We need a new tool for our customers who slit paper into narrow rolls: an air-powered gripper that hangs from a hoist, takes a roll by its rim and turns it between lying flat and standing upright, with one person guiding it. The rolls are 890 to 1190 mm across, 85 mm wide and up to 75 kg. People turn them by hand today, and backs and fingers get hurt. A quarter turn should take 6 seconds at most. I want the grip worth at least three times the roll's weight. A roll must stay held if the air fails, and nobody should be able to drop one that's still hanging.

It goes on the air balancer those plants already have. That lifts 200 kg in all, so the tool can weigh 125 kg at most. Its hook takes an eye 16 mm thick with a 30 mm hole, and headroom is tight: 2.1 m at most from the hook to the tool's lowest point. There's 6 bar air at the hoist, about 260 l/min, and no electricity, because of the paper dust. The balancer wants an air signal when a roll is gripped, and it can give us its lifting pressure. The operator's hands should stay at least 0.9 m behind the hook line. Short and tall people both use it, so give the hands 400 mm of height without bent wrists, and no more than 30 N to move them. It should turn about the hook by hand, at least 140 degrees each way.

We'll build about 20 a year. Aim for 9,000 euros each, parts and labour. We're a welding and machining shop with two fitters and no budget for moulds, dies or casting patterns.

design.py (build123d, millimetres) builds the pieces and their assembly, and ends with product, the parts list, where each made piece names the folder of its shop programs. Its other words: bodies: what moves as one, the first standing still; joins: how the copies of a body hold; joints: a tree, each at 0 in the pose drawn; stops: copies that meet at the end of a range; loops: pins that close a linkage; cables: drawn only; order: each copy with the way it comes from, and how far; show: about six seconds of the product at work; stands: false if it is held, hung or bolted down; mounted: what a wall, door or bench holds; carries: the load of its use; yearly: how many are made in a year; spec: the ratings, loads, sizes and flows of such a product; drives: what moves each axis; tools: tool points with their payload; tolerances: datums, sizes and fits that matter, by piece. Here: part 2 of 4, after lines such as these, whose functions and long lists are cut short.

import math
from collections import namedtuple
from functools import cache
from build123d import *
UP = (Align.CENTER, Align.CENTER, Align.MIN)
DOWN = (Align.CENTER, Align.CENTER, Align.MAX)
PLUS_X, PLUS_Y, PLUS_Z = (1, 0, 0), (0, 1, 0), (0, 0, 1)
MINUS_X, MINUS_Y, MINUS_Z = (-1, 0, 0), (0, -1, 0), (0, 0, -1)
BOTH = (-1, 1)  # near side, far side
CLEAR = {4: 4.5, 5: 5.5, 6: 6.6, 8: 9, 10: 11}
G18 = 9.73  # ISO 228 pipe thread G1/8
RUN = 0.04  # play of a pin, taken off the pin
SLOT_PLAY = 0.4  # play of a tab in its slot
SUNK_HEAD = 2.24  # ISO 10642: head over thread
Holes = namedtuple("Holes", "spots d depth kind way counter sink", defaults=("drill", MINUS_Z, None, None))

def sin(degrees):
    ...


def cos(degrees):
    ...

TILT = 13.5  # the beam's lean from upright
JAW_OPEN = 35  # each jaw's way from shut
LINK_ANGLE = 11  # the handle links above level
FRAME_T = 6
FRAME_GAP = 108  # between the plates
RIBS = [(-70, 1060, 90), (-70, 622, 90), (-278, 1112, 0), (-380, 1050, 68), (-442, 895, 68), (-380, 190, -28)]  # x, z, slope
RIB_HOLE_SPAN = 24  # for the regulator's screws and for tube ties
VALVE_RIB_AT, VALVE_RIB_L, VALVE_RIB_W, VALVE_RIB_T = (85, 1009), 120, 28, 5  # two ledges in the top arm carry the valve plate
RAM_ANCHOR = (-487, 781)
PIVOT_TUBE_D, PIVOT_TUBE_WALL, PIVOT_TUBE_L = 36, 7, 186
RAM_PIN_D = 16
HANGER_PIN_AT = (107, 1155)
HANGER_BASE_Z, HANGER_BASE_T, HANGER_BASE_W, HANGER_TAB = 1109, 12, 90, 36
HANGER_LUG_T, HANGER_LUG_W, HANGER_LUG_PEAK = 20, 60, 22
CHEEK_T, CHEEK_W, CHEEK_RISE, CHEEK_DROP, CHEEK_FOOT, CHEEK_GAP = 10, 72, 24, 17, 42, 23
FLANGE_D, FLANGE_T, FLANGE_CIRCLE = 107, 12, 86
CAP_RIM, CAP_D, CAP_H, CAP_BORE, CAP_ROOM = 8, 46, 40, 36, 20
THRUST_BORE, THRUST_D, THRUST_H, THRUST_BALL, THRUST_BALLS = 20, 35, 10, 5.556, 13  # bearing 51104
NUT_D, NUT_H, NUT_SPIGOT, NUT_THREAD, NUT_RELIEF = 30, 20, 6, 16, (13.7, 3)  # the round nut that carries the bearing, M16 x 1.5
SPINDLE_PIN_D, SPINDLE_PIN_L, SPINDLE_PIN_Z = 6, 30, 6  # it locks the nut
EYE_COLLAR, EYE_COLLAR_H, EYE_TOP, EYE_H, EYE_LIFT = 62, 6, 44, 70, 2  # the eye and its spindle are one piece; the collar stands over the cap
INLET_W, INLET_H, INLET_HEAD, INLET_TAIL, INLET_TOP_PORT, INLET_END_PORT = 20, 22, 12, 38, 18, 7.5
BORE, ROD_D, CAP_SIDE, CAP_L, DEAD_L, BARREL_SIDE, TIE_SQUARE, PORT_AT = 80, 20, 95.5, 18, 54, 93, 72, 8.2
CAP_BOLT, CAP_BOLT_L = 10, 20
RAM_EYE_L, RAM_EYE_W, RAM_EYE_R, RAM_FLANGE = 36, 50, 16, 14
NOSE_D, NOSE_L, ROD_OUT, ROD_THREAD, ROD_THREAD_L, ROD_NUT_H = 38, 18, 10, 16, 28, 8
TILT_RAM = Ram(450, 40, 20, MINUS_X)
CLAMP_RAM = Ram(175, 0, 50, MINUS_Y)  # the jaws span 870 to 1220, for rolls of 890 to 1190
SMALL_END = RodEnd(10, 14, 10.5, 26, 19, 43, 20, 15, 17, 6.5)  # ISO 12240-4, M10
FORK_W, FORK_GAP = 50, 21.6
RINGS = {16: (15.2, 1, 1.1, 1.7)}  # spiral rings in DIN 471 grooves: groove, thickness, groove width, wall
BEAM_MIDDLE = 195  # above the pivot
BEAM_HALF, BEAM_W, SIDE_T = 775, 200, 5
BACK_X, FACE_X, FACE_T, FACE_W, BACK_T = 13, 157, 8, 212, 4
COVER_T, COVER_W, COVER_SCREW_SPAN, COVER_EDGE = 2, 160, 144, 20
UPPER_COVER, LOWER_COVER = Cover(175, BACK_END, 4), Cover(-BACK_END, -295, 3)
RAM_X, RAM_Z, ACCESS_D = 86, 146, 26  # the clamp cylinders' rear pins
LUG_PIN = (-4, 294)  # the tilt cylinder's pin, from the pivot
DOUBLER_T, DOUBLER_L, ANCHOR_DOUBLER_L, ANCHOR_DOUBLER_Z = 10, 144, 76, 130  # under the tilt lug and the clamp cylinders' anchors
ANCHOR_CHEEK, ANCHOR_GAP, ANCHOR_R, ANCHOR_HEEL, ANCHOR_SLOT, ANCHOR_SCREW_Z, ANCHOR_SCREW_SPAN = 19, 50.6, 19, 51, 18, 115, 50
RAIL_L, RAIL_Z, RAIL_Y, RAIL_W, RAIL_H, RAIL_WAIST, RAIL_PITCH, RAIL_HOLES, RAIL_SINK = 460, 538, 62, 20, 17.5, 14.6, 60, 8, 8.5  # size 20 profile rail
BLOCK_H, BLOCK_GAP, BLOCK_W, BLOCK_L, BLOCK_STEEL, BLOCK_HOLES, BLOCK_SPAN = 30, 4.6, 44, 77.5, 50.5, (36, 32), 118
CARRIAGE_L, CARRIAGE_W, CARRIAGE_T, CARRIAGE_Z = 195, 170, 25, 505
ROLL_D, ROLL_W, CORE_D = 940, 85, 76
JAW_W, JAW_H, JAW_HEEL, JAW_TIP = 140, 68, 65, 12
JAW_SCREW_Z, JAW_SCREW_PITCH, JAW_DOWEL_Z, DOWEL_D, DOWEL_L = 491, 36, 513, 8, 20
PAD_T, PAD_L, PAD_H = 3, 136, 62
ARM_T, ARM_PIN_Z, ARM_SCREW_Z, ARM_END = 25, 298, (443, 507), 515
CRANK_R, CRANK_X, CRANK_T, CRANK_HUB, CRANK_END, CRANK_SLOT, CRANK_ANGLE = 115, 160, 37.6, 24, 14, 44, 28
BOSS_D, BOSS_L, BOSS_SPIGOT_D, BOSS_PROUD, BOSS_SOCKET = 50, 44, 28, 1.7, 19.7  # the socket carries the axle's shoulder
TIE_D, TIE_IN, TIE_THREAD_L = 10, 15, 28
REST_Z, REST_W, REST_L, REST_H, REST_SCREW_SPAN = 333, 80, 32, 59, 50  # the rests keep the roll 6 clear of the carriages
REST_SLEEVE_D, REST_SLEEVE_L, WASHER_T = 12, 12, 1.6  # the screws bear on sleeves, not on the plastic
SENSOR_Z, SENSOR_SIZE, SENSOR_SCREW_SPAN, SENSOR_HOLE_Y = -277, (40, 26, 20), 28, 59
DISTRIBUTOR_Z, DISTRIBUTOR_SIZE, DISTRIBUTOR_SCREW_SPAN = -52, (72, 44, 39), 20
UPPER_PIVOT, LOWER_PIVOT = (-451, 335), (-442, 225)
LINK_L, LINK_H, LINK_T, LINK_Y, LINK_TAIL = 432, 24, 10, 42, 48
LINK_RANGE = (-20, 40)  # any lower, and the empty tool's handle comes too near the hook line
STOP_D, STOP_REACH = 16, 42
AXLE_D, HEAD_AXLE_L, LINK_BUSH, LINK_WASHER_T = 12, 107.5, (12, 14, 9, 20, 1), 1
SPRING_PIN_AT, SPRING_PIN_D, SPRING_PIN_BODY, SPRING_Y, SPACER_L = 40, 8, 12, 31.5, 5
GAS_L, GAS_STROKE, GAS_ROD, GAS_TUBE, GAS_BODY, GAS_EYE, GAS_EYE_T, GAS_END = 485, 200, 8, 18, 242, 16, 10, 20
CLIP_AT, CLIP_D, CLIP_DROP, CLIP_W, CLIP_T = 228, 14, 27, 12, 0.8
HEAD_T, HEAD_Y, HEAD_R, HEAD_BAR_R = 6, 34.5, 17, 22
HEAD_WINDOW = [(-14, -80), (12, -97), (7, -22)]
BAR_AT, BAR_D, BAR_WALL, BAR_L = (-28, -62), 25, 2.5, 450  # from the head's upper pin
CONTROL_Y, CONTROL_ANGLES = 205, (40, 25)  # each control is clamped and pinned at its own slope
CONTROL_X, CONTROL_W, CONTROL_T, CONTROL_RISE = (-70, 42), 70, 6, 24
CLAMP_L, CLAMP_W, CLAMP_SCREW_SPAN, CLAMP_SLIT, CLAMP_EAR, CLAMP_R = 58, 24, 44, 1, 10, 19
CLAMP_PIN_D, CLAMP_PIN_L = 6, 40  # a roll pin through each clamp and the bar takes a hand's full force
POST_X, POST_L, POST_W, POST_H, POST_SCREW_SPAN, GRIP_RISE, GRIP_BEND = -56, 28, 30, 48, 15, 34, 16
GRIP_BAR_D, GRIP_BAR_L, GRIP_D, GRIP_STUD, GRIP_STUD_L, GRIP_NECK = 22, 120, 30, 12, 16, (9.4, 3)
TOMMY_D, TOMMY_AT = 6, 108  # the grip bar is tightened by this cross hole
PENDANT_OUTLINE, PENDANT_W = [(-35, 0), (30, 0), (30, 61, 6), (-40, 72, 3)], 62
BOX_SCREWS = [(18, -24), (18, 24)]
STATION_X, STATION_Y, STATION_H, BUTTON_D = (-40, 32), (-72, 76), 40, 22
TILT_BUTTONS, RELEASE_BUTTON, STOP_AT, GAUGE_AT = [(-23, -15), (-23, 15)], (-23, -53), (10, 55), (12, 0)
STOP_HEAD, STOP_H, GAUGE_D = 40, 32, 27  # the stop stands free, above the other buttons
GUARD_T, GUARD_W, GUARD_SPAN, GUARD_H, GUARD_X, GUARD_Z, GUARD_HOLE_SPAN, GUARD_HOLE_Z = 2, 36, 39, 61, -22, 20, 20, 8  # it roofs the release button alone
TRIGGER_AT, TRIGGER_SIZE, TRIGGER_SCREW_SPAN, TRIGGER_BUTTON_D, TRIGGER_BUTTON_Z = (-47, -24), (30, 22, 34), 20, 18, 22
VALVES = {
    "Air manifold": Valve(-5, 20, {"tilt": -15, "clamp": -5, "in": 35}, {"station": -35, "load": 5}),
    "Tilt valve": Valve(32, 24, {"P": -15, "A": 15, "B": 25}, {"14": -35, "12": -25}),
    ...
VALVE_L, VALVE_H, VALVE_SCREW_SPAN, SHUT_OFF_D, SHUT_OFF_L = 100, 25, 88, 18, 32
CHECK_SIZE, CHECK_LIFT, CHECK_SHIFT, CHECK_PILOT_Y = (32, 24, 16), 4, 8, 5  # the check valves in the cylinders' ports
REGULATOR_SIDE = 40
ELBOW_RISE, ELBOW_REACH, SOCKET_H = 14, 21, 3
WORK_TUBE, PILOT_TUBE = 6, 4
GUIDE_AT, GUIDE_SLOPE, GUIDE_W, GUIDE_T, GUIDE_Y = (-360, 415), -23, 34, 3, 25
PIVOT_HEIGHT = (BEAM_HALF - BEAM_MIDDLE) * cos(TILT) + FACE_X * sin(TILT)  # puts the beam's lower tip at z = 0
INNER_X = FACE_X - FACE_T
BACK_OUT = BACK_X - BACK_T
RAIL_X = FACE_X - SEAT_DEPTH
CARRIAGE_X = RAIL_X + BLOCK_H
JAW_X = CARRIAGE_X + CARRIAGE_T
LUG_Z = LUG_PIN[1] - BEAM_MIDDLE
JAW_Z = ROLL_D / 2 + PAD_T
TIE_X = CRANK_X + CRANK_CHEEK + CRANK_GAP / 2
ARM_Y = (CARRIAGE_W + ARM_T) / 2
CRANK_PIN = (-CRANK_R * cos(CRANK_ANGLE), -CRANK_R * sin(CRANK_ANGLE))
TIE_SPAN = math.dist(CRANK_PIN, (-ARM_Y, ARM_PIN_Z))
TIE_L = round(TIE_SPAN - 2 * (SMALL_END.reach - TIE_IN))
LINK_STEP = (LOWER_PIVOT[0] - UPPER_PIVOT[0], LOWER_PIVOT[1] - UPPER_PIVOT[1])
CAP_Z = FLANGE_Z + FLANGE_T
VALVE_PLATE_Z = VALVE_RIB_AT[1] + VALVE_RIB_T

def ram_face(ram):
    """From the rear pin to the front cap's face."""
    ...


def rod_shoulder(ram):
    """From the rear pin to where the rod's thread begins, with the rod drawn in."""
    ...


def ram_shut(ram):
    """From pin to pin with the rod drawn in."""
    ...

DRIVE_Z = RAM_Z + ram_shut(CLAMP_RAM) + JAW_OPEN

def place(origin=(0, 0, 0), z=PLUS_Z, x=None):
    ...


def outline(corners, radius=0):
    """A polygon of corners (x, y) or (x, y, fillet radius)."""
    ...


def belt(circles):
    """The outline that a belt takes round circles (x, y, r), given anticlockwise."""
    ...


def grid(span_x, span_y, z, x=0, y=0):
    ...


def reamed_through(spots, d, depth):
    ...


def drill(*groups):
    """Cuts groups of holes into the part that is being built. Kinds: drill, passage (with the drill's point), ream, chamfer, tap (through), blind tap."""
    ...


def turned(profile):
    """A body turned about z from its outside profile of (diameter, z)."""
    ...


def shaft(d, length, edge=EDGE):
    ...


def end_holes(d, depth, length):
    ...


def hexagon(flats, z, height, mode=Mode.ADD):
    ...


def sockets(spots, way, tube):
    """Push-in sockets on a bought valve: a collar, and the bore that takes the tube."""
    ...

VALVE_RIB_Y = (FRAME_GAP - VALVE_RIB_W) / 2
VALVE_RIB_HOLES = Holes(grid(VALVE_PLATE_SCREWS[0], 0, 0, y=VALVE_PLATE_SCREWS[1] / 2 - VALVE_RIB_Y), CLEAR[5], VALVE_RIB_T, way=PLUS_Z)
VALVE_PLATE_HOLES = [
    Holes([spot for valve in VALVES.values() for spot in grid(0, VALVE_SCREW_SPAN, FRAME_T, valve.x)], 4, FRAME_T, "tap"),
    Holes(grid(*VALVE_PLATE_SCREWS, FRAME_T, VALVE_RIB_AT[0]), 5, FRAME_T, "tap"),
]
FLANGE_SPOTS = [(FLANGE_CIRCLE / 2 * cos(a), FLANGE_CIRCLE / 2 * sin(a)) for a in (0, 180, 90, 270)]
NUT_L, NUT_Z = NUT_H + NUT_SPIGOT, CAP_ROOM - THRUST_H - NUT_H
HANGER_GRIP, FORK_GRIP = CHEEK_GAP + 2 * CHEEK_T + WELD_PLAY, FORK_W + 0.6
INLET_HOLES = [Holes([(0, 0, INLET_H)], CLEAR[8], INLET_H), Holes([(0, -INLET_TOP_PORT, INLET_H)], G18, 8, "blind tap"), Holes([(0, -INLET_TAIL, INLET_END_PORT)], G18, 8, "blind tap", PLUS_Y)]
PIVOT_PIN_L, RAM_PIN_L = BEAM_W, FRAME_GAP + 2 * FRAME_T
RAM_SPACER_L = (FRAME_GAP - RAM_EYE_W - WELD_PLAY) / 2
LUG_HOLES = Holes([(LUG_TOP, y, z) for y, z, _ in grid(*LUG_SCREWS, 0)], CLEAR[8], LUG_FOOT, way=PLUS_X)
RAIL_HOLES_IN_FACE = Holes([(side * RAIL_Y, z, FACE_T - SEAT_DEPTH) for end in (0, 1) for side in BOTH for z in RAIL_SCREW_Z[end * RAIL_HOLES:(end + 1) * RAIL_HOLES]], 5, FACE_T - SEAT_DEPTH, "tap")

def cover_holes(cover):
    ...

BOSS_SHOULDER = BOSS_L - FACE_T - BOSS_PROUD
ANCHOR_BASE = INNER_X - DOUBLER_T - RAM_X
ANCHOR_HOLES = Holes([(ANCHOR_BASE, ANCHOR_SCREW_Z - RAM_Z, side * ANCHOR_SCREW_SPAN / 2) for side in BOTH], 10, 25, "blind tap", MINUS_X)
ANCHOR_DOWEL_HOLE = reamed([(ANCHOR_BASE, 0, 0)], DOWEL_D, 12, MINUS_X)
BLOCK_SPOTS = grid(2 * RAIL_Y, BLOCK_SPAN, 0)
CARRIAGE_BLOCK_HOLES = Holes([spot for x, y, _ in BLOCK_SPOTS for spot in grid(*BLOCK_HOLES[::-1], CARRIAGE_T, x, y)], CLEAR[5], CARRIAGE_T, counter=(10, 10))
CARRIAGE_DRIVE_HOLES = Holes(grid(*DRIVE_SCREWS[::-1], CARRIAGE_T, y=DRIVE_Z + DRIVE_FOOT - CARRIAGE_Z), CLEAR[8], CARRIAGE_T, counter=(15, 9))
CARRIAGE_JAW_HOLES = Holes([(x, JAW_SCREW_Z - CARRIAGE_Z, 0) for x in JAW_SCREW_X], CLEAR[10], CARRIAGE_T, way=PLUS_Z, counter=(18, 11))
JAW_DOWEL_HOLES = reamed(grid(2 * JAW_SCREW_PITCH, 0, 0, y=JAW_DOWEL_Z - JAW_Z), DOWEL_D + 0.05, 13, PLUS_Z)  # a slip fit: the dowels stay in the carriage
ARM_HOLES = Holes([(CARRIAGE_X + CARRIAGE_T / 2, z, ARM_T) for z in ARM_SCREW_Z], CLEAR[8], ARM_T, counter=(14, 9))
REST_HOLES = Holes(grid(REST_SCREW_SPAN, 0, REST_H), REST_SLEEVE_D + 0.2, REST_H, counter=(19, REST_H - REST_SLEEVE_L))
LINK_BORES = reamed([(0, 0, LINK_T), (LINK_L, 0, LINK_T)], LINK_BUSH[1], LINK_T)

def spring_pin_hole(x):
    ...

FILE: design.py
UPPER_LINK_HOLES = [LINK_BORES, spring_pin_hole(LINK_L - SPRING_PIN_AT)]
LOWER_LINK_HOLES = [LINK_BORES, spring_pin_hole(SPRING_PIN_AT), Holes([(CLIP_AT, 0, LINK_T)], 5, LINK_T, "tap")]


def link(tail, holes):
    with BuildPart() as bar:
        with BuildSketch():
            with Locations(((LINK_L - tail) / 2, 0)):
                SlotCenterToCenter(LINK_L + tail, LINK_H)
        extrude(amount=LINK_T)
        drill(*holes)
    return bar.part


@cache
def make_upper_link():
    return link(LINK_TAIL, UPPER_LINK_HOLES)


@cache
def make_lower_link():
    return link(0, LOWER_LINK_HOLES)


AXLE_THREAD, AXLE_DEPTH = 6, 14
LINK_AXLE_L = FRAME_GAP + 2 * FRAME_T


def axle(length):
    with BuildPart() as pin:
        add(turned(shaft(AXLE_D - RUN, length)))
        drill(*end_holes(AXLE_THREAD, AXLE_DEPTH, length))
    return pin.part


@cache
def make_link_axle():
    return axle(LINK_AXLE_L)


@cache
def make_head_axle():
    return axle(HEAD_AXLE_L)


SPRING_PIN_L, SPRING_JOURNAL, SPRING_THREAD, SPRING_DEPTH = 2 * LINK_Y, LINK_Y - SPRING_Y + GAS_EYE_T / 2 + 0.3, 5, 12
SPRING_PIN_HALF = [(SPRING_PIN_D - 0.6, 0), (SPRING_PIN_D, 0.3), (SPRING_PIN_D, SPRING_JOURNAL), (SPRING_PIN_BODY, SPRING_JOURNAL)]
SPRING_PIN_PROFILE = SPRING_PIN_HALF + [(d, SPRING_PIN_L - z) for d, z in SPRING_PIN_HALF[::-1]]


@cache
def make_strut_pin():
    with BuildPart() as pin:
        add(turned(SPRING_PIN_PROFILE))
        drill(*end_holes(SPRING_THREAD, SPRING_DEPTH, SPRING_PIN_L))
    return pin.part


HEAD_HOLES = reamed_through([(0, 0, HEAD_T), (*LINK_STEP, HEAD_T)], AXLE_D, HEAD_T)


@cache
def make_head_plate():
    with BuildPart() as plate:
        with BuildSketch():
            add(belt([(0, 0, HEAD_R), (*BAR_AT, HEAD_BAR_R), (*LINK_STEP, HEAD_R)]))
            add(outline(HEAD_WINDOW, 4), mode=Mode.SUBTRACT)
            with Locations(BAR_AT):
                Circle((BAR_D + SLOT_PLAY) / 2, mode=Mode.SUBTRACT)
        extrude(amount=HEAD_T)
        drill(*HEAD_HOLES)
    return plate.part


BAR_HOLES = [
    Holes([(-BAR_D / 2 * sin(angle), BAR_D / 2 * cos(angle), -side * CONTROL_Y)], CLAMP_PIN_D, BAR_D, way=(sin(angle), -cos(angle), 0))
    for side, angle in zip(BOTH, CONTROL_ANGLES)
]


@cache
def make_crossbar():
    with BuildPart() as bar:
        Cylinder(BAR_D / 2, BAR_L)
        Cylinder(BAR_D / 2 - BAR_WALL, BAR_L, mode=Mode.SUBTRACT)
        drill(*BAR_HOLES)
    return bar.part


CLAMP_SEAT = CLAMP_SLIT / 2 + CLAMP_EAR
SADDLE_BACK = [(CLAMP_L / 2, CONTROL_RISE, 2)]
CLAMP_CAP_BACK = [(CLAMP_L / 2, CLAMP_SEAT, 2), (13.5, CLAMP_SEAT, 5.5), (8, CLAMP_R, 10)]
SADDLE_HOLES = Holes([(side * CLAMP_SCREW_SPAN / 2, CLAMP_SLIT / 2, CLAMP_W / 2) for side in BOTH], 6, CONTROL_RISE - CLAMP_SLIT / 2, "tap", PLUS_Y)
CLAMP_CAP_HOLES = Holes(SADDLE_HOLES.spots, CLEAR[6], CLAMP_EAR, way=PLUS_Y)
SADDLE_PIN_HOLE, CLAMP_CAP_PIN_HOLE = [Holes([(0, back, CLAMP_W / 2)], CLAMP_PIN_D, back, way=MINUS_Y) for back in (CONTROL_RISE, CLAMP_R)]


def clamp_section(back):
    with BuildSketch() as section:
        add(outline([(-CLAMP_L / 2, CLAMP_SLIT / 2), (CLAMP_L / 2, CLAMP_SLIT / 2), *back, *[(-x, y, r) for x, y, r in back[::-1]]]))
        Circle(BAR_D / 2, mode=Mode.SUBTRACT)
    return section.sketch


@cache
def make_clamp_saddle():
    with BuildPart() as saddle:
        extrude(clamp_section(SADDLE_BACK), amount=CLAMP_W, dir=PLUS_Z)
        drill(SADDLE_HOLES, SADDLE_PIN_HOLE)
    return saddle.part


@cache
def make_clamp_cap():
    with BuildPart() as cap:
        extrude(clamp_section(CLAMP_CAP_BACK), amount=CLAMP_W, dir=PLUS_Z)
        drill(CLAMP_CAP_HOLES, CLAMP_CAP_PIN_HOLE)
    return cap.part


CONTROL_HOLES = [
    Holes(grid(CLAMP_SCREW_SPAN, 0, CONTROL_T), CLEAR[6], CONTROL_T, sink=SUNK_HEAD * 6),
    Holes(grid(0, POST_SCREW_SPAN, CONTROL_T, POST_X), CLEAR[6], CONTROL_T),
    Holes([(x, y, CONTROL_T) for x, y in BOX_SCREWS], CLEAR[5], CONTROL_T),
    Holes(grid(TRIGGER_SCREW_SPAN, 0, CONTROL_T, *TRIGGER_AT), 4, CONTROL_T, "tap"),
]


@cache
def make_control_plate():
    with BuildPart() as plate:
        with BuildSketch():
            with Locations((sum(CONTROL_X) / 2, 0)):
                RectangleRounded(CONTROL_X[1] - CONTROL_X[0], CONTROL_W, 6)
        extrude(amount=CONTROL_T)
        drill(*CONTROL_HOLES)
    return plate.part


POST_LEAN = sin(GRIP_BEND) / cos(GRIP_BEND)
POST_OUTLINE = [(-POST_L / 2, 0), (POST_L / 2, 0), (POST_L / 2, POST_H, 4), (POST_H * POST_LEAN - POST_L / 2, POST_H, 2)]
GRIP_ROOT = (GRIP_RISE * POST_LEAN - POST_L / 2, GRIP_RISE, POST_W / 2)
POST_GRIP_HOLE = Holes([GRIP_ROOT], GRIP_STUD, POST_L - 4, "tap", (cos(GRIP_BEND), -sin(GRIP_BEND), 0))
POST_HOLES = Holes([(0, 0, (POST_W + side * POST_SCREW_SPAN) / 2) for side in BOTH], 6, 13, "blind tap", PLUS_Y)


@cache
def make_grip_post():
    with BuildPart() as post:
        extrude(outline(POST_OUTLINE), amount=POST_W, dir=PLUS_Z)
        drill(POST_GRIP_HOLE, POST_HOLES)
    return post.part


GRIP_PROFILE = [(GRIP_STUD - 2, -GRIP_STUD_L), (GRIP_STUD, 1 - GRIP_STUD_L), (GRIP_STUD, 0), (GRIP_BAR_D, 0), *shaft(GRIP_BAR_D, GRIP_BAR_L, 1)[2:]]
TOMMY_HOLE = Holes([(0, GRIP_BAR_D / 2, TOMMY_AT)], TOMMY_D, GRIP_BAR_D, way=MINUS_Y)


@cache
def make_grip_bar():
    with BuildPart() as bar:
        add(turned(GRIP_PROFILE))
        with BuildSketch():
            Circle(GRIP_STUD / 2)
            Circle(GRIP_NECK[0] / 2, mode=Mode.SUBTRACT)
        extrude(amount=-GRIP_NECK[1], mode=Mode.SUBTRACT)  # thread relief
        drill(TOMMY_HOLE)
    return bar.part


# The guard's long leg is screwed to the station's side; its short leg stands between the release button and the tilt buttons.
GUARD_BEND, GUARD_FOOT = GUARD_T, STATION_H - GUARD_Z + 1
GUARD_HOLES = Holes(grid(GUARD_HOLE_SPAN, 0, GUARD_HOLE_Z), CLEAR[4], GUARD_T, way=MINUS_Y)


@cache
def make_button_guard():
    under, outer, round_outside = GUARD_H - GUARD_T, GUARD_SPAN + GUARD_T, GUARD_BEND + GUARD_T
    section = [(-GUARD_T, 0), (0, 0), (0, under, GUARD_BEND), (GUARD_SPAN, under, GUARD_BEND), (GUARD_SPAN, GUARD_FOOT), (outer, GUARD_FOOT), (outer, GUARD_H, round_outside), (-GUARD_T, GUARD_H, round_outside)]
    with BuildPart() as guard:
        with BuildSketch(Plane.YZ):
            add(outline(section))
        extrude(amount=GUARD_W / 2, both=True)
        drill(GUARD_HOLES)
    return guard.part


# ================================================================ bought fasteners
SOCKET_HEADS = {4: (7, 3), 5: (8.5, 4), 6: (10, 5), 8: (13, 6), 10: (16, 8)}  # head, key
BUTTON_HEADS = {4: (7.6, 2.2, 2.5), 5: (9.5, 2.75, 3), 6: (10.5, 3.3, 4), 8: (14, 4.4, 5)}  # head, height, key
Shoulder = namedtuple("Shoulder", "d length thread thread_l neck neck_l head head_h key")
ROD_END_SCREW = Shoulder(10, 25, 8, 13, 6.25, 2.8, 16, 7, 5)
ANCHOR_PIN = Shoulder(16, 70, 12, 18, 9.6, 4, 24, 10, 8)
CRANK_AXLE = Shoulder(16, 60, 12, 18, 9.6, 4, 24, 10, 8)


def shank(d, length):
    return [(d - 1.2, -length), (d, 0.6 - length), (d, 0)]


@cache
def make_cap_screw(d, length):
    head, key = SOCKET_HEADS[d]
    with BuildPart() as screw:
        add(turned([*shank(d, length), (head, 0), (head, 0.9 * d), (head - 0.2 * d, d)]))
        hexagon(key, 0.45 * d, d, Mode.SUBTRACT)
    return screw.part


@cache
def make_button_screw(d, length):
    head, height, key = BUTTON_HEADS[d]
    with BuildPart() as screw:
        with BuildSketch(Plane.XZ):
            with BuildLine():
                Polyline((0.2 * head, height), (0, height), (0, -length), *[(size / 2, z) for size, z in shank(d, length)], (head / 2, 0), (head / 2, 0.15 * height))
                RadiusArc((head / 2, 0.15 * height), (0.2 * head, height), -0.6 * head)
            make_face()
        revolve(axis=Axis.Z)
        hexagon(key, 0.4 * height, height, Mode.SUBTRACT)
    return screw.part


@cache
def make_sunk_screw(d, length):
    with BuildPart() as screw:
        add(turned([*shank(d, length)[:2], (d, (d - SUNK_HEAD * d) / 2), (SUNK_HEAD * d, 0)]))
        hexagon(d - 2, -0.44 * d, d, Mode.SUBTRACT)
    return screw.part


@cache
def make_hex_bolt(length):
    with BuildPart() as bolt:
        hexagon(13, 0, 5.3)
        add(turned([(13, 0), (15.1, 0.8), (15.1, 4.5), (13, 5.3)]), mode=Mode.INTERSECT)
        add(turned(shank(8, length)))
    return bolt.part


@cache
def make_thin_nut(d, flats):
    with BuildPart() as nut:
        hexagon(flats, 0, d / 2)
        add(turned([(flats, 0), (1.16 * flats, d / 10), (1.16 * flats, 0.4 * d), (flats, d / 2)]), mode=Mode.INTERSECT)
        Cylinder(d / 2, d, mode=Mode.SUBTRACT)
    return nut.part


@cache
def make_lock_nut():
    with BuildPart() as nut:
        hexagon(13, 0, 6.8)
        add(turned([(13, 0), (15.1, 0.8), (15.1, 6), (13, 6.8)]), mode=Mode.INTERSECT)
        add(turned([(12.2, 6.8), (12.2, 8.3), (10.4, 9.2)]))
        Cylinder(4, 20, mode=Mode.SUBTRACT)
    return nut.part


@cache
def make_ring(bore, outside, height):
    with BuildPart() as ring:
        Cylinder(outside / 2, height, align=UP)
        Cylinder(bore / 2, height, align=UP, mode=Mode.SUBTRACT)
    return ring.part


@cache
def make_shoulder_screw(s):
    top = s.length + s.head_h
    with BuildPart() as screw:
        add(turned([*shank(s.thread, s.thread_l)[:2], (s.thread, -s.neck_l), (s.neck, -s.neck_l), (s.neck, 0), (s.d - 0.6, 0), (s.d - RUN, 0.3), (s.d - RUN, s.length), (s.head, s.length), (s.head, top - 0.7), (s.head - 1.4, top)]))
        hexagon(s.key, top - 0.6 * s.head_h, s.head_h, Mode.SUBTRACT)
    return screw.part


def make_retaining_ring(d):
    groove, thickness, _, wall = RINGS[d]
    return make_ring(groove, groove + 2 * wall, thickness)


@cache
def make_dowel():
    return turned(shaft(DOWEL_D, DOWEL_L, 0.8))


@cache
def make_spring_pin(d, length):
    with BuildPart() as pin:
        add(turned(shaft(d, length, 0.1 * d)))
        Cylinder(0.3 * d, length, align=UP, mode=Mode.SUBTRACT)
        Box(0.5, d, length, align=(Align.CENTER, Align.MAX, Align.MIN), mode=Mode.SUBTRACT)
    return pin.part


# ================================================================ bought bearings and guides
@cache
def make_bush(sizes):
    bore, seat, length, flange, lip = sizes
    with BuildPart() as bush:
        add(turned([(seat - 0.5, lip - length), (seat, lip - length + 0.7), (seat, 0), (flange, 0), (flange, lip)]))
        Cylinder(bore / 2, 3 * length, mode=Mode.SUBTRACT)
    return bush.part


THRUST_TRACK = (THRUST_BORE + THRUST_D) / 4
THRUST_WASHER_T = (THRUST_H - 0.55 * THRUST_BALL) / 2


@cache
def make_thrust_washer():
    with BuildPart() as washer:
        add(make_ring(THRUST_BORE + 1, THRUST_D, THRUST_WASHER_T))
        with Locations((0, 0, THRUST_H / 2 + 0.02 * THRUST_BALL - 0.02)):
            Torus(THRUST_TRACK, 0.52 * THRUST_BALL, mode=Mode.SUBTRACT)
    return washer.part


@cache
def make_thrust_race():
    # The shaft washer, the balls and their cage are drawn as one
    with BuildPart() as race:
        add(make_ring(THRUST_BORE, THRUST_D, THRUST_WASHER_T))
        with Locations((0, 0, THRUST_H / 2 - 1)):
            add(make_ring(2 * THRUST_TRACK - THRUST_BALL - 1, 2 * THRUST_TRACK + THRUST_BALL + 1, 2))
        with Locations((0, 0, THRUST_H / 2)):
            with PolarLocations(THRUST_TRACK, THRUST_BALLS):
                Sphere(THRUST_BALL / 2)
    return race.part


def rail_section(play):
    w, n, h = RAIL_W / 2 + play, RAIL_WAIST / 2 + play, RAIL_H
    half = [(w, -play), (w, 0.45 * h), (n, 0.58 * h), (n, 0.68 * h), (w, 0.8 * h), (w, 0.95 * h + play), (w - 0.05 * h, h + play)]
    return Plane.XZ * outline(half + [(-x, z) for x, z in half[::-1]])


@cache
def make_rail():
    with BuildPart() as rail:
        extrude(rail_section(0), amount=RAIL_L / 2, both=True)
        with Locations((0, 0, RAIL_H)):
            with GridLocations(0, RAIL_PITCH, 1, RAIL_HOLES):
                CounterBoreHole(3, 4.75, RAIL_SINK)
    return rail.part


BLOCK_THREADS = Holes(grid(*BLOCK_HOLES[::-1], BLOCK_H), 5, 6)


@cache
def make_rail_block():
    with BuildPart() as block:
        with Locations((0, 0, BLOCK_GAP)):
            Box(BLOCK_W, BLOCK_STEEL, BLOCK_H - BLOCK_GAP, align=UP)
            chamfer(block.edges().filter_by(Axis.Y).group_by(Axis.Z)[-1], 0.6)
            Box(BLOCK_W - 1.4, BLOCK_L, BLOCK_H - BLOCK_GAP - 1.3, align=UP)  # end caps and wipers
        extrude(rail_section(0.15), amount=BLOCK_L, both=True, mode=Mode.SUBTRACT)
        drill(BLOCK_THREADS)
    return block.part


@cache
def make_rod_end(e):
    waist = e.eye_d / 2
    with BuildPart() as body:
        Cylinder(e.eye_d / 2, e.eye_w, rotation=(90, 0, 0))
        fillet(body.edges().filter_by(GeomType.CIRCLE), 0.15 * e.eye_w)
        add(turned([(e.neck, -e.reach), (e.neck, -2 * waist), (0.9 * e.eye_w, -waist), (0.9 * e.eye_w, -0.8 * waist)]))
        hexagon(e.flats, -e.reach, e.hex_l)
        drill(Holes([(0, 0, -e.reach)], e.bore, e.thread_l, way=PLUS_Z))
        Sphere(e.ball_d / 2 + 0.03, mode=Mode.SUBTRACT)
    return body.part


@cache
def make_rod_end_ball(e):
    with BuildPart() as ball:
        Sphere(e.ball_d / 2, rotation=(90, 0, 0))
        Box(2 * e.ball_d, e.ball_w, 2 * e.ball_d, mode=Mode.INTERSECT)
        Cylinder(e.bore / 2, e.ball_d, rotation=(90, 0, 0), mode=Mode.SUBTRACT)
    return ball.part


# ================================================================ bought air parts: a cylinder's origin is its rear pin
def ram_port(ram, z):
    return Holes([tuple(Vector(ram.port) * CAP_SIDE / 2 + Vector(0, 0, z))], G18, 8, way=tuple(-Vector(ram.port)))


def rear_port(ram):
    return ram_port(ram, RAM_EYE_L + PORT_AT)


def front_port(ram):
    return ram_port(ram, ram_face(ram) - PORT_AT)


def end_cap(z, outer):
    with BuildPart() as cap:
        with BuildSketch(Plane.XY.offset(z)):
            RectangleRounded(CAP_SIDE, CAP_SIDE, 9)
        extrude(amount=CAP_L)
        with Locations(*grid(TIE_SQUARE, TIE_SQUARE, z + CAP_L * (outer < 0))):
            Cylinder(CAP_BOLT / 2, CAP_BOLT_L, align=UP if outer < 0 else DOWN)  # the bolts into the barrel
    return cap.part


def cap_bolt_heads(z, way):
    return Holes(grid(TIE_SQUARE, TIE_SQUARE, z), CAP_BOLT, 5, way=way, counter=(15, 2))


@cache
def make_rear_cap(ram):
    with BuildPart() as cap:
        add(end_cap(RAM_EYE_L, -1))
        with BuildSketch(Plane.XY.offset(RAM_EYE_L)):
            RectangleRounded(BARREL_SIDE, BARREL_SIDE, 11)  # the eye's flange
        extrude(amount=-RAM_FLANGE)
        with BuildSketch(Plane.XZ):
            Circle(RAM_EYE_R)
            Rectangle(2 * RAM_EYE_R, RAM_EYE_L, align=(Align.CENTER, Align.MIN))
            Circle(RAM_PIN_D / 2, mode=Mode.SUBTRACT)
        extrude(amount=RAM_EYE_W / 2, both=True)
        drill(rear_port(ram), cap_bolt_heads(RAM_EYE_L - RAM_FLANGE, PLUS_Z))
    return cap.part


def barrel_length(ram):
    return ram_face(ram) - RAM_EYE_L - 2 * CAP_L


@cache
def make_barrel(ram):
    with BuildPart() as barrel:
        with BuildSketch(Plane.XY.offset(RAM_EYE_L + CAP_L)):
            RectangleRounded(BARREL_SIDE, BARREL_SIDE, 11)
            with PolarLocations(BARREL_SIDE / 2, 4):
                with GridLocations(0, 52, 1, 2):
                    Rectangle(9, 6, mode=Mode.SUBTRACT)  # sensor slots
                with GridLocations(0, 32, 1, 2):
                    Rectangle(3, 3, mode=Mode.SUBTRACT)
            Circle(BORE / 2, mode=Mode.SUBTRACT)
            with GridLocations(TIE_SQUARE, TIE_SQUARE, 2, 2):
                Circle(CAP_BOLT / 2, mode=Mode.SUBTRACT)
        extrude(amount=barrel_length(ram))
    return barrel.part


@cache
def make_front_cap(ram):
    with BuildPart() as cap:
        add(end_cap(ram_face(ram) - CAP_L, 1))
        with Locations((0, 0, ram_face(ram))):
            Cylinder(NOSE_D / 2, NOSE_L, align=UP)
            Cylinder(ROD_D / 2 + 0.05, 3 * CAP_L, mode=Mode.SUBTRACT)
        drill(front_port(ram), cap_bolt_heads(ram_face(ram), MINUS_Z))
    return cap.part


@cache
def make_piston_rod(ram):
    piston, shoulder = RAM_EYE_L + CAP_L, rod_shoulder(ram)
    crown, tip = piston + barrel_length(ram) - ram.stroke, shoulder + ROD_THREAD_L  # the piston and its stop tube are drawn as one
    with BuildPart() as rod:
        add(turned([(BORE - 0.1, piston), (BORE - 0.1, crown), (ROD_D, crown), (ROD_D, shoulder), (ROD_THREAD, shoulder), (ROD_THREAD, tip - 1), (ROD_THREAD - 2, tip)]))
        with Locations(*grid(2 * 17, 0, shoulder)):
            Box(17, ROD_D, 6, align=DOWN, mode=Mode.SUBTRACT)  # spanner flats
    return rod.part


@cache
def make_elbow():
    """A push-in elbow G1/8 for 6 mm tube."""
    length = 6
    with BuildPart() as elbow:
        add(turned([*shank(G18, length), (12, 0), (12, ELBOW_RISE + 4), (8, ELBOW_RISE + 6.5)]))
        hexagon(13, 0, 5)
        with Locations(place((0, 0, ELBOW_RISE), PLUS_X)):
            Cylinder(5.8, ELBOW_REACH - SOCKET_H, align=UP)
        sockets([(ELBOW_REACH - SOCKET_H, 0, ELBOW_RISE)], PLUS_X, WORK_TUBE)
        drill(Holes([(0, 0, -length)], 4.5, length + ELBOW_RISE + 2, way=PLUS_Z), Holes([(ELBOW_REACH, 0, ELBOW_RISE)], 4.5, ELBOW_REACH, way=MINUS_X))
    return elbow.part


CHECK_MIDDLE, CHECK_TOP = CHECK_LIFT + CHECK_SIZE[2] / 2, CHECK_LIFT + CHECK_SIZE[2]
CHECK_INLET = (CHECK_SHIFT, CHECK_SIZE[1] / 2, CHECK_MIDDLE)
CHECK_TAP, CHECK_PILOT = [(CHECK_SHIFT + CHECK_SIZE[0] / 2, side * CHECK_PILOT_Y, CHECK_MIDDLE) for side in BOTH]


@cache
def make_port_check(throttle):
    """A pilot-operated check valve on a banjo bolt G1/8. Its tap, on the supply side, pilots the check in the cylinder's other port."""
    with BuildPart() as check:
        add(turned([*shank(G18, 6), (14, 0), (14, CHECK_LIFT)]))
        with BuildSketch(Plane.XY.offset(CHECK_LIFT)):
            with Locations((CHECK_SHIFT, 0)):
                RectangleRounded(*CHECK_SIZE[:2], 2)
        extrude(amount=CHECK_SIZE[2])
        hexagon(13, CHECK_TOP, 4)
        with Locations((2 * CHECK_SHIFT, 0, CHECK_TOP)):
            Cylinder(3, 4, align=UP)  # bleed button
        if throttle:
            add(turned([(5, CHECK_TOP), (5, CHECK_TOP + 7), (10, CHECK_TOP + 7), (10, CHECK_TOP + 12)]))
        sockets([CHECK_INLET], PLUS_Y, WORK_TUBE)
        sockets([CHECK_TAP, CHECK_PILOT], PLUS_X, PILOT_TUBE)
    return check.part


def valve_body(size, screws):
    with BuildPart() as body:
        with BuildSketch():
            RectangleRounded(*size[:2], 2)
        extrude(amount=size[2])
        drill(Holes([(x, y, size[2]) for x, y, *_ in screws], CLEAR[4], size[2]))
    return body.part


@cache
def make_valve(name):
    _, width, work, pilot = VALVES[name]
    with BuildPart() as valve:
        add(valve_body((width, VALVE_L, VALVE_H), grid(0, VALVE_SCREW_SPAN, 0)))
        for ports, tube in ((work, WORK_TUBE), (pilot, PILOT_TUBE)):
            for y in ports.values():
                sockets([(0, y, VALVE_H)], PLUS_Z, tube)
        if "P" in work:
            with Locations(*grid(0, 40, VALVE_H, width / 2 - 3.5)):
                Cone(3, 2, 6, align=UP)  # the exhausts' silencers
        if name == "Air manifold":
            Cylinder(SHUT_OFF_D / 2, SHUT_OFF_L, align=DOWN)  # the shut-off knob, with a hole for a padlock
            drill(Holes([(-SHUT_OFF_D / 2, 0, 8 - SHUT_OFF_L)], 7, SHUT_OFF_D, way=PLUS_X))
    return valve.part


DISTRIBUTOR_INLETS = grid(52, 0, DISTRIBUTOR_SIZE[2])
DISTRIBUTOR_OUTLETS = [(-DISTRIBUTOR_SIZE[0] / 2, y, z) for y in (-12, 12) for z in (18, 31)]


@cache
def make_distributor():
    with BuildPart() as block:
        add(valve_body(DISTRIBUTOR_SIZE, grid(DISTRIBUTOR_SCREW_SPAN, 0, 0)))
        sockets(DISTRIBUTOR_INLETS, PLUS_Z, WORK_TUBE)
        sockets(DISTRIBUTOR_OUTLETS, MINUS_X, WORK_TUBE)
    return block.part


SENSOR_PORTS = [(SENSOR_SIZE[0] / 2, y, 11) for y in (-5.5, 5.5)]


@cache
def make_roll_sensor():
    with BuildPart() as valve:
        add(valve_body(SENSOR_SIZE, grid(SENSOR_SCREW_SPAN, 0, 0)))
        add(turned([(14, SENSOR_SIZE[2]), (14, SENSOR_SIZE[2] + 14), (8, SENSOR_SIZE[2] + 14), (8, REST_H - 2), (4, REST_H)]))  # the plunger is drawn fixed, as the roll holds it 6 in
        sockets(SENSOR_PORTS, PLUS_X, PILOT_TUBE)
    return valve.part


REGULATOR_PORTS = [Holes([(REGULATOR_SIDE / 2, side * REGULATOR_SIDE / 2, 0)], G18, 8, way=(0, -side, 0)) for side in BOTH]
REGULATOR_THREADS = Holes([(0, side * RIB_HOLE_SPAN / 2, 0) for side in BOTH], 6, 12, way=PLUS_X)


@cache
def make_regulator():
    half = REGULATOR_SIDE / 2
    with BuildPart() as unit:
        Box(REGULATOR_SIDE, REGULATOR_SIDE, REGULATOR_SIDE, align=(Align.MIN, Align.CENTER, Align.CENTER))
        chamfer(unit.edges().filter_by(Axis.Z), 3)
        with Locations((half, 0, 0)):
            add(turned([(8, -92), (8, -80), (26, -78), (34, -70), (34, -half)]))  # bowl and drain
            add(turned([(28, half), (28, 28), (30, 28), (30, 56), (26, 58)]))  # knob
        with Locations(place((REGULATOR_SIDE, 0, 0), PLUS_X)):
            Cylinder(13, 10, align=UP)  # gauge
        drill(*REGULATOR_PORTS, REGULATOR_THREADS)
    return unit.part


BOX_THREADS = Holes([(x, y, 0) for x, y in BOX_SCREWS], 5, 12, way=PLUS_Z)
PENDANT_PORTS = [(PENDANT_OUTLINE[1][0], 0, z) for z in (14, 26)]


@cache
def make_pendant():
    with BuildPart() as pendant:
        with BuildSketch(Plane.XZ):
            add(outline(PENDANT_OUTLINE))
        extrude(amount=PENDANT_W / 2, both=True)
        with BuildSketch(Plane.XZ.offset(PENDANT_W / 2)):
            with Locations((-17, 28), (7, 28)):
                RectangleRounded(14, 44, 3)  # the levers for up and down
        extrude(amount=6)
        sockets(PENDANT_PORTS, PLUS_X, WORK_TUBE)
        drill(BOX_THREADS)
    return pendant.part


STATION_PORTS = {name: (STATION_X[1], (k - 2.5) * 11, 20) for k, name in enumerate(("release", "grip", "12", "in", "14", "gauge"))}
STATION_THREADS = Holes(grid(GUARD_HOLE_SPAN, 0, GUARD_Z + GUARD_HOLE_Z, GUARD_X, STATION_Y[0]), 4, 10, way=PLUS_Y)
STOP_SOCKET, GAUGE_SOCKET = Holes([(*STOP_AT, STATION_H)], BUTTON_D, 14), Holes([(*GAUGE_AT, STATION_H)], G18, 8)


@cache
def make_button_station():
    with BuildPart() as station:
        with Locations((sum(STATION_X) / 2, sum(STATION_Y) / 2, 0)):
            Box(STATION_X[1] - STATION_X[0], STATION_Y[1] - STATION_Y[0], STATION_H, align=UP)
        fillet(station.edges().filter_by(Axis.Y).group_by(Axis.Z)[-1], 4)
        with Locations(*[(x, y, STATION_H) for x, y in (*TILT_BUTTONS, RELEASE_BUTTON)]):
            add(turned([(BUTTON_D + 4, 0), (BUTTON_D + 4, 5), (BUTTON_D - 2, 5), (BUTTON_D - 2, 9), (BUTTON_D - 4, 10)]))
        sockets(STATION_PORTS.values(), PLUS_X, PILOT_TUBE)
        drill(BOX_THREADS, STATION_THREADS, STOP_SOCKET, GAUGE_SOCKET)
    return station.part


@cache
def make_stop_button():
    return turned([*shank(BUTTON_D, 12), (BUTTON_D + 7, 0), (BUTTON_D + 7, 8), (BUTTON_D - 2, 8), (BUTTON_D - 2, STOP_H - 13), (STOP_HEAD, STOP_H - 11), (STOP_HEAD, STOP_H - 4), (BUTTON_D + 4, STOP_H)])


@cache
def make_gauge():
    with BuildPart() as gauge:
        add(turned([*shank(G18, 6), (GAUGE_D, 0), (GAUGE_D, 11), (GAUGE_D - 2, 12)]))
        drill(Holes([(0, 0, 12)], GAUGE_D - 5, 1))  # the dial's window
    return gauge.part


TRIGGER_INLETS = [(x, -TRIGGER_SIZE[1] / 2, TRIGGER_BUTTON_Z) for x in (-4.5, 4.5)]
TRIGGER_OUTLETS = grid(0, 13, TRIGGER_SIZE[2])

@cache
def make_trigger_valve():
    with BuildPart() as valve:
        add(valve_body(TRIGGER_SIZE, grid(TRIGGER_SCREW_SPAN, 0, 0)))
        with Locations(place((-TRIGGER_SIZE[0] / 2, 0, TRIGGER_BUTTON_Z), MINUS_X), place((0, TRIGGER_SIZE[1] / 2, TRIGGER_BUTTON_Z), PLUS_Y)):
            Cylinder(TRIGGER_BUTTON_D / 2, 12, align=UP)  # the grip button faces the hand, the release button outward
        sockets(TRIGGER_INLETS, MINUS_Y, PILOT_TUBE)
        sockets(TRIGGER_OUTLETS, PLUS_Z, PILOT_TUBE)
    return valve.part


def gas_eye(x, way):
    with BuildPart() as eye:
        with Locations((x, 0, 0)):
            Cylinder(GAS_EYE / 2, GAS_EYE_T)
            with Locations((way * GAS_END / 2, 0, 0)):
                Box(GAS_END, 0.8 * GAS_EYE, GAS_EYE_T)
            Cylinder(SPRING_PIN_D / 2 + 0.05, GAS_EYE_T, mode=Mode.SUBTRACT)
    return eye.part


@cache
def make_gas_tube():
    with BuildPart() as tube:
        with Locations(place((GAS_END, 0, 0), PLUS_X)):
            add(turned(shaft(GAS_TUBE, GAS_BODY, 1)))
        drill(Holes([(GAS_END + GAS_BODY, 0, 0)], GAS_ROD + 0.1, GAS_BODY - 6, way=MINUS_X))
        add(gas_eye(0, 1))
    return tube.part


@cache
def make_gas_rod():
    with BuildPart() as rod:
        with Locations(place((-GAS_END, 0, 0), MINUS_X)):
            Cylinder(GAS_ROD / 2, GAS_L - GAS_STROKE - 2 * GAS_END - 6, align=UP)
        add(gas_eye(0, -1))
    return rod.part


@cache
def make_grip():
    with BuildPart() as grip:
        Cylinder(GRIP_D / 2, GRIP_BAR_L + 4, align=UP)
        fillet(grip.edges().sort_by(Axis.Z)[-1], 6)
        Cylinder(GRIP_BAR_D / 2 - 0.35, GRIP_BAR_L, align=UP, mode=Mode.SUBTRACT)  # it stretches onto the bar, wet with grip cement
    return grip.part


@cache
def make_tube_plug():
    bore, deep = BAR_D - 2 * BAR_WALL, 13
    with BuildPart() as plug:
        add(turned([(bore - 2.4, -deep), (bore - 2.4, 0), (BAR_D, 0), (BAR_D, 2.5), (BAR_D - 3, 4)]))
        with Locations(*[(0, 0, -2.8 * k) for k in range(1, 5)]):
            Cylinder(bore / 2, 0.9, align=UP)  # the ribs are 0.5 larger, and are drawn as they lie folded in the tube
        drill(Holes([(0, 0, -deep)], bore - 5.6, deep, way=PLUS_Z))
    return plug.part


@cache
def make_grommet(hole, panel):
    lip, flange, wall, barb, lead_in, slit = 1.5, hole + 4, 1.5, 0.5, 4, 1.5
    with BuildPart() as grommet:
        add(turned([(hole - 2 * barb, -panel - lead_in), (hole + 2 * barb, -panel), (hole, -panel), (hole, 0), (flange, 0), (flange, lip)]))
        Cylinder(hole / 2 - wall, flange, mode=Mode.SUBTRACT)
        for turn in (45, -45):  # four springy fingers
            Box(flange, slit, panel + lead_in, rotation=(0, 0, turn), align=DOWN, mode=Mode.SUBTRACT)
    return grommet.part


@cache
def make_tube_clip():
    with BuildPart() as clip:
        with BuildSketch(Plane.YZ):
            with Locations((-CLIP_DROP, CLIP_T * 2 - CLIP_D / 2 - CLIP_T)):
                Circle(CLIP_D / 2 + CLIP_T)
            with Locations((CLIP_W / 2, 0)):
                Rectangle(CLIP_DROP + CLIP_W / 2, 2 * CLIP_T - 0.1, align=(Align.MAX, Align.MIN))
            with Locations((-CLIP_DROP, CLIP_T * 2 - CLIP_D / 2 - CLIP_T)):
                Circle(CLIP_D / 2, mode=Mode.SUBTRACT)
        extrude(amount=CLIP_W / 2, both=True)
        Cylinder(CLEAR[5] / 2, 4 * CLIP_T, mode=Mode.SUBTRACT)
    return clip.part


@cache
def make_roll():
    return make_ring(CORE_D, ROLL_D, ROLL_W)


# ================================================================ where the links stand
FRAME = Pos(0, 0, PIVOT_HEIGHT)
SIDE = Plane.XZ.location  # a side view: x and y are the link's x and z
FACE = place(z=PLUS_X, x=PLUS_Y)  # a view on the beam's face: x and y are the beam's y and z
HANGER = FRAME * Pos(HANGER_PIN_AT[0], 0, HANGER_PIN_AT[1])
CAP = FRAME * Pos(HANGER_PIN_AT[0], 0, CAP_Z)
NUT = CAP * Pos(0, 0, NUT_Z)
PIVOT = FRAME * Rot(0, TILT, 0)
BEAM = PIVOT * Pos(0, 0, BEAM_MIDDLE)
ENDS = [BEAM, BEAM * Rot(180, 0, 0)]  # the lower half is the upper one turned over
LUG = PIVOT * Pos(LUG_PIN[0], 0, LUG_PIN[1])
ANCHOR = FRAME * Pos(RAM_ANCHOR[0], 0, RAM_ANCHOR[1])
TILT_LINE = LUG.position - ANCHOR.position
TILT_BODY = place(ANCHOR.position, TILT_LINE, Vector(PLUS_Y).cross(TILT_LINE))
TILT_OUT = TILT_LINE.length - ram_shut(TILT_RAM)
CLAMP_BODIES = [ENDS[0] * Pos(RAM_X, 0, RAM_Z), ENDS[1] * Pos(RAM_X, 0, RAM_Z) * Rot(0, 0, 180)]
RAM_RODS = [(TILT_BODY * Pos(0, 0, TILT_OUT), TILT_RAM), *[(body * Pos(0, 0, JAW_OPEN), CLAMP_RAM) for body in CLAMP_BODIES]]
DRIVES = [end * Pos(RAM_X, 0, DRIVE_Z) for end in ENDS]
RAM_ANCHORS = [end * Pos(RAM_X, 0, RAM_Z) * SIDE for end in ENDS]
CARRIAGES = [end * Pos(CARRIAGE_X, 0, CARRIAGE_Z) * FACE for end in ENDS]
JAWS = [end * Pos(JAW_X, 0, JAW_Z) * FACE for end in ENDS]
ARMS = [end * Pos(0, -CARRIAGE_W / 2, 0) * SIDE for end in ENDS]
CRANK = BEAM * Pos(CRANK_X, 0, 0) * FACE * Rot(0, 0, CRANK_ANGLE)
TIE_LINE = Vector(0, -ARM_Y - CRANK_PIN[0], ARM_PIN_Z - CRANK_PIN[1])
TIES = [end * place((TIE_X, *CRANK_PIN), TIE_LINE, TIE_LINE.cross(Vector(MINUS_X))) for end in ENDS]
TIE_ENDS = [tie * end for tie in TIES for end in (Rot(180, 0, 0), Pos(0, 0, TIE_SPAN))]
LINKS = [FRAME * Pos(x, 0, z) * Rot(0, 180 + LINK_ANGLE, 0) for x, z in (UPPER_PIVOT, LOWER_PIVOT)]  # x runs to the head
LINK_PINS = [bar * Pos(x, 0, 0) for x in (0, LINK_L) for bar in LINKS]
HEAD = Pos(LINK_PINS[2].position)
BAR = HEAD * Pos(BAR_AT[0], 0, BAR_AT[1])
CONTROLS = [BAR * Pos(0, side * CONTROL_Y, 0) * Rot(0, -angle, 0) for side, angle in zip(BOTH, CONTROL_ANGLES)]
DECKS = [control * Pos(0, 0, CONTROL_RISE + CONTROL_T) for control in CONTROLS]
POSTS = [deck * Pos(POST_X, POST_W / 2, 0) * SIDE for deck in DECKS]
GRIPS = [post * place(GRIP_ROOT, -Vector(POST_GRIP_HOLE.way)) for post in POSTS]
STRUT_PINS = [LINKS[0] * Pos(LINK_L - SPRING_PIN_AT, 0, 0), LINKS[1] * Pos(SPRING_PIN_AT, 0, 0)]
STRUT_LINE = STRUT_PINS[0].position - STRUT_PINS[1].position
STRUTS = [place(STRUT_PINS[1].position + Vector(0, side * SPRING_Y, 0), PLUS_Y, STRUT_LINE) for side in BOTH]
VALVE_RIBS = [FRAME * Pos(VALVE_RIB_AT[0], 0, VALVE_RIB_AT[1]) * Rot(0, 0, turn) * Pos(0, VALVE_RIB_Y, 0) for turn in (180, 0)]
VALVE_PLATE = FRAME * Pos(0, 0, VALVE_PLATE_Z)
TUBE_GUIDE = FRAME * Pos(GUIDE_AT[0], 0, GUIDE_AT[1]) * Rot(0, -GUIDE_SLOPE, 0)
REGULATOR = FRAME * Pos(RIBS[0][0] + FRAME_T / 2, 0, RIBS[0][1])
INLETS = [CAP * Pos(*FLANGE_SPOTS[k], CAP_RIM) * Rot(0, 0, turn) for k, turn in enumerate((0, 0, 90))]  # supply, load signal, hoist pressure
CAP_SEATS = [inlet * Pos(0, 0, INLET_H) for inlet in INLETS] + [CAP * Pos(*FLANGE_SPOTS[3], CAP_RIM)]
DISTRIBUTOR = BEAM * place((INNER_X, 0, DISTRIBUTOR_Z), MINUS_X, PLUS_Y)
BACKS = BEAM * Pos(BACK_OUT, 0, 0) * FACE
SENSOR = BEAM * Pos(FACE_X, 0, SENSOR_Z) * FACE
TRIGGER = CONTROLS[0] * Pos(*TRIGGER_AT, CONTROL_RISE) * Rot(180, 0, 0)
GUARD = DECKS[1] * Pos(GUARD_X, STATION_Y[0], GUARD_Z)
CLIP = LINKS[1] * place((CLIP_AT, -LINK_Y - LINK_T, 0), MINUS_Y, MINUS_X)


def sides(origin, y):
    """A place on each side of the middle plane, with z pointing outward."""
    return [origin * place((0, side * y, 0), (0, side, 0), PLUS_X) for side in BOTH]


def plates(origin, y, thickness):
    """A flat piece on each side of the middle plane, its inner face y from it."""
    return [origin * Pos(0, -y, 0) * SIDE, origin * Pos(0, y + thickness, 0) * SIDE]


def across(origin, length):
    """A pin along y about the middle plane, starting on the near side."""
    return origin * place((0, -length / 2, 0), PLUS_Y, PLUS_X)


def seats(origin, holes, lift=0):
    """Where screws bear on a group of holes: in the counterbore, or lift above the face."""
    drop = holes.counter[1] if holes.counter else -lift
    return [origin * place(Vector(spot) + Vector(holes.way) * drop, -Vector(holes.way)) for spot in holes.spots]


def port(origin, holes, toward):
    """A fitting in a port, turned toward a direction."""
    return origin * place(holes.spots[0], -Vector(holes.way), toward)


def port_checks(body, ram):
    """The check valves in a cylinder's rear and front port, facing each other."""
    return [port(body, rear_port(ram), PLUS_Z), port(body, front_port(ram), MINUS_Z)]


def stop_place(angle, side):
    reach = (LINK_H + STOP_D) / 2
    return across(FRAME * Pos(UPPER_PIVOT[0], 0, UPPER_PIVOT[1]) * Rot(0, angle, 0) * Pos(STOP_REACH, 0, side * reach), FRAME_GAP)


FORKS = [LUG, *DRIVES]
RESTS = [end * Pos(FACE_X, 0, REST_Z) * FACE for end in ENDS]
REST_SEATS = [seat for rest in RESTS for seat in seats(rest, REST_HOLES)]
LINK_BARS = [sides(bar, LINK_Y) for bar in LINKS]
AXLE_ENDS = [end for k, pin in enumerate(LINK_PINS) for end in sides(pin, (LINK_AXLE_L if k < 2 else HEAD_AXLE_L) / 2)]
AT = {
    "Eye bolt": [CAP * Pos(0, 0, CAP_H + EYE_LIFT)],
    "Spindle nut": [NUT],
    "Spindle pin": [NUT * place((NUT_D / 2, 0, SPINDLE_PIN_Z), MINUS_X, PLUS_Y)],
    "Thrust bearing shaft washer": [CAP * Pos(0, 0, CAP_ROOM - THRUST_H)],
    "Thrust bearing housing washer": [CAP * Pos(0, 0, CAP_ROOM) * Rot(180, 0, 0)],
    "Swivel cap": [CAP],
    "Swivel bush": [CAP * Pos(0, 0, CAP_H)],
    "Swivel flange": [CAP * Pos(0, 0, -FLANGE_T)],
    "Swivel cheek": plates(HANGER, CHEEK_GAP / 2, CHEEK_T),
    "Cap washer": CAP_SEATS,
    "Cap bolt": [CAP_SEATS[3] * Pos(0, 0, WASHER_T)],
    "Inlet block": INLETS,
    "Inlet bolt": [seat * Pos(0, 0, WASHER_T) for seat in CAP_SEATS[:3]],
    "Flange nut": [CAP * place((x, y, -FLANGE_T), MINUS_Z, (-y, x, 0)) for x, y in FLANGE_SPOTS],
    "Inlet elbow": [port(inlet, holes, toward) for inlet, turns in zip(INLETS, [(PLUS_X, (-0.5, 0, 1)), (MINUS_X, PLUS_Z), (PLUS_Y, PLUS_Z)]) for holes, toward in zip(INLET_HOLES[1:], turns)],
    "Hanger pin": [across(HANGER, CHEEK_GAP + 2 * CHEEK_T)],
    "Hanger pin ring": [across(HANGER, CHEEK_GAP + 2 * CHEEK_T) * Pos(0, 0, HANGER_GRIP)],
    "Frame plate": plates(FRAME, FRAME_GAP / 2, FRAME_T),
    "Frame rib": [FRAME * Pos(x, 0, z) * Rot(0, -slope, 0) * Pos(0, 0, -FRAME_T / 2) for x, z, slope in RIBS],
    "Valve rib": VALVE_RIBS,
    "Tube guide": [TUBE_GUIDE],
    "Grommet": [TUBE_GUIDE * Pos(0, side * GUIDE_Y, GUIDE_T) for side in BOTH],
    "Hanger base": [FRAME * Pos(HANGER_PIN_AT[0], 0, HANGER_BASE_Z)],
    "Hanger lug": [HANGER * Pos(0, HANGER_LUG_T / 2, 0) * SIDE],
    "Hanger bush": sides(HANGER, HANGER_LUG_T / 2),
    "Pivot tube": [across(FRAME, PIVOT_TUBE_L)],
    "Pivot bush": sides(FRAME, PIVOT_TUBE_L / 2),
    "Link stop": [stop_place(LINK_RANGE[0], 1), stop_place(LINK_RANGE[1], -1)],
    "Ram pin": [across(ANCHOR, RAM_PIN_L)],
    "Ram spacer": sides(ANCHOR, FRAME_GAP / 2 - RAM_SPACER_L),
    "Pivot pin": [across(FRAME, PIVOT_PIN_L)],
    "Pin washer": sides(ANCHOR, RAM_PIN_L / 2) + sides(FRAME, PIVOT_PIN_L / 2),
    "Pin screw, thread lock": sides(ANCHOR, RAM_PIN_L / 2 + 2) + sides(FRAME, PIVOT_PIN_L / 2 + 2),
    "Filter regulator": [REGULATOR],
    "Regulator screw": seats(REGULATOR, REGULATOR_THREADS, FRAME_T),
    "Regulator elbow": [port(REGULATOR, REGULATOR_PORTS[0], (-0.3, 0, 1)), port(REGULATOR, REGULATOR_PORTS[1], PLUS_Z)],
    "Valve plate": [VALVE_PLATE],
    "Valve plate screw": [seat for rib in VALVE_RIBS for seat in seats(rib, VALVE_RIB_HOLES)],
    **{name: [VALVE_PLATE * Pos(valve.x, 0, FRAME_T)] for name, valve in VALVES.items()},
    "Valve screw": seats(VALVE_PLATE, VALVE_PLATE_HOLES[0], VALVE_H),
    "Tilt cylinder rear cap": [TILT_BODY],
    "Tilt cylinder barrel": [TILT_BODY],
    "Tilt cylinder front cap": [TILT_BODY],
    "Tilt cylinder rod": [RAM_RODS[0][0]],
    "Tilt check valve": port_checks(TILT_BODY, TILT_RAM),
    "Clamp cylinder rear cap": CLAMP_BODIES,
    "Clamp cylinder barrel": CLAMP_BODIES,
    "Clamp cylinder front cap": CLAMP_BODIES,
    "Clamp cylinder rod": [rod for rod, _ in RAM_RODS[1:]],
    "Clamp check valve": [check for body in CLAMP_BODIES for check in port_checks(body, CLAMP_RAM)],
    "Rod nut": [rod * Pos(0, 0, rod_shoulder(ram)) for rod, ram in RAM_RODS],
    "Rod end": [rod * Pos(0, 0, ram_shut(ram)) for rod, ram in RAM_RODS],
    "Rod end ball": FORKS,
    "Rod pin": [across(fork, FORK_W) for fork in FORKS],
    "Rod pin ring": [across(fork, FORK_W) * Pos(0, 0, FORK_GRIP) for fork in FORKS],
    "Beam face": [BEAM * Pos(INNER_X, 0, 0) * FACE],
    "Beam side": plates(BEAM, BEAM_W / 2 - SIDE_T, SIDE_T),
    "Upper back": [BACKS],
    "Lower back": [BACKS],
    "Upper cover": [BACKS * Pos(0, 0, -COVER_T)],
    "Lower cover": [BACKS * Pos(0, 0, -COVER_T)],
    "Cover screw": [seat for cover in (UPPER_COVER, LOWER_COVER) for seat in seats(BACKS, cover_holes(cover), COVER_T)],
    "Lug doubler": [BEAM * Pos(BACK_X, 0, LUG_Z) * FACE],
    "Anchor doubler": [end * Pos(INNER_X - DOUBLER_T, 0, ANCHOR_DOUBLER_Z) * FACE for end in ENDS],
    "Crank boss": [BEAM * Pos(INNER_X - BOSS_SHOULDER, 0, 0) * FACE],
    "Tilt lug": [LUG * SIDE],
    "Lug screw": seats(LUG * SIDE, LUG_HOLES),
    "Ram anchor": RAM_ANCHORS,
    "Anchor screw": [seat for anchor in RAM_ANCHORS for seat in seats(anchor, ANCHOR_HOLES, DOUBLER_T + FACE_T)],
    "Anchor dowel": [end * Pos(RAM_X + ANCHOR_BASE - ANCHOR_DOWEL_HOLE.depth, 0, RAM_Z) * FACE for end in ENDS],
    "Anchor pin": [anchor * Pos(0, 0, -ANCHOR_GAP / 2) for anchor in RAM_ANCHORS],
    "Rail": [end * Pos(RAIL_X, side * RAIL_Y, RAIL_Z) * FACE for end in ENDS for side in BOTH],
    "Rail screw": seats(BEAM * Pos(INNER_X, 0, 0) * FACE, RAIL_HOLES_IN_FACE, RAIL_H - RAIL_SINK),
    "Rail block": [carriage * Pos(x, y, -BLOCK_H) for carriage in CARRIAGES for x, y, _ in BLOCK_SPOTS],
    "Carriage plate": CARRIAGES,
    "Block screw": [seat for carriage in CARRIAGES for seat in seats(carriage, CARRIAGE_BLOCK_HOLES)],
    "Drive lug": [drive * SIDE for drive in DRIVES],
    "Drive screw": [seat for carriage in CARRIAGES for seat in seats(carriage, CARRIAGE_DRIVE_HOLES)],
    "Jaw": JAWS,
    "Jaw screw": [seat for carriage in CARRIAGES for seat in seats(carriage, CARRIAGE_JAW_HOLES)],
    "Jaw dowel": [jaw * Pos(x, y, -DOWEL_L / 2) for jaw in JAWS for x, y, _ in JAW_DOWEL_HOLES.spots],
    "Jaw pad": [jaw * place((0, 0, JAW_H - PAD_H / 2), MINUS_Y, PLUS_X) for jaw in JAWS],
    "Carriage arm": ARMS,
    "Arm screw": [seat for arm in ARMS for seat in seats(arm, ARM_HOLES)],
    "Crank": [CRANK],
    "Crank bush": [CRANK * Rot(180, 0, 0), CRANK * Pos(0, 0, CRANK_T)],
    "Crank axle": [BEAM * Pos(FACE_X + BOSS_PROUD - BOSS_SOCKET, 0, 0) * FACE],
    "Tie rod": [tie * Pos(0, 0, (TIE_SPAN - TIE_L) / 2) for tie in TIES],
    "Tie nut": [end * Pos(0, 0, -SMALL_END.reach - TIE_D / 2) for end in TIE_ENDS],
    "Tie rod end": TIE_ENDS,
    "Tie rod ball": TIE_ENDS,
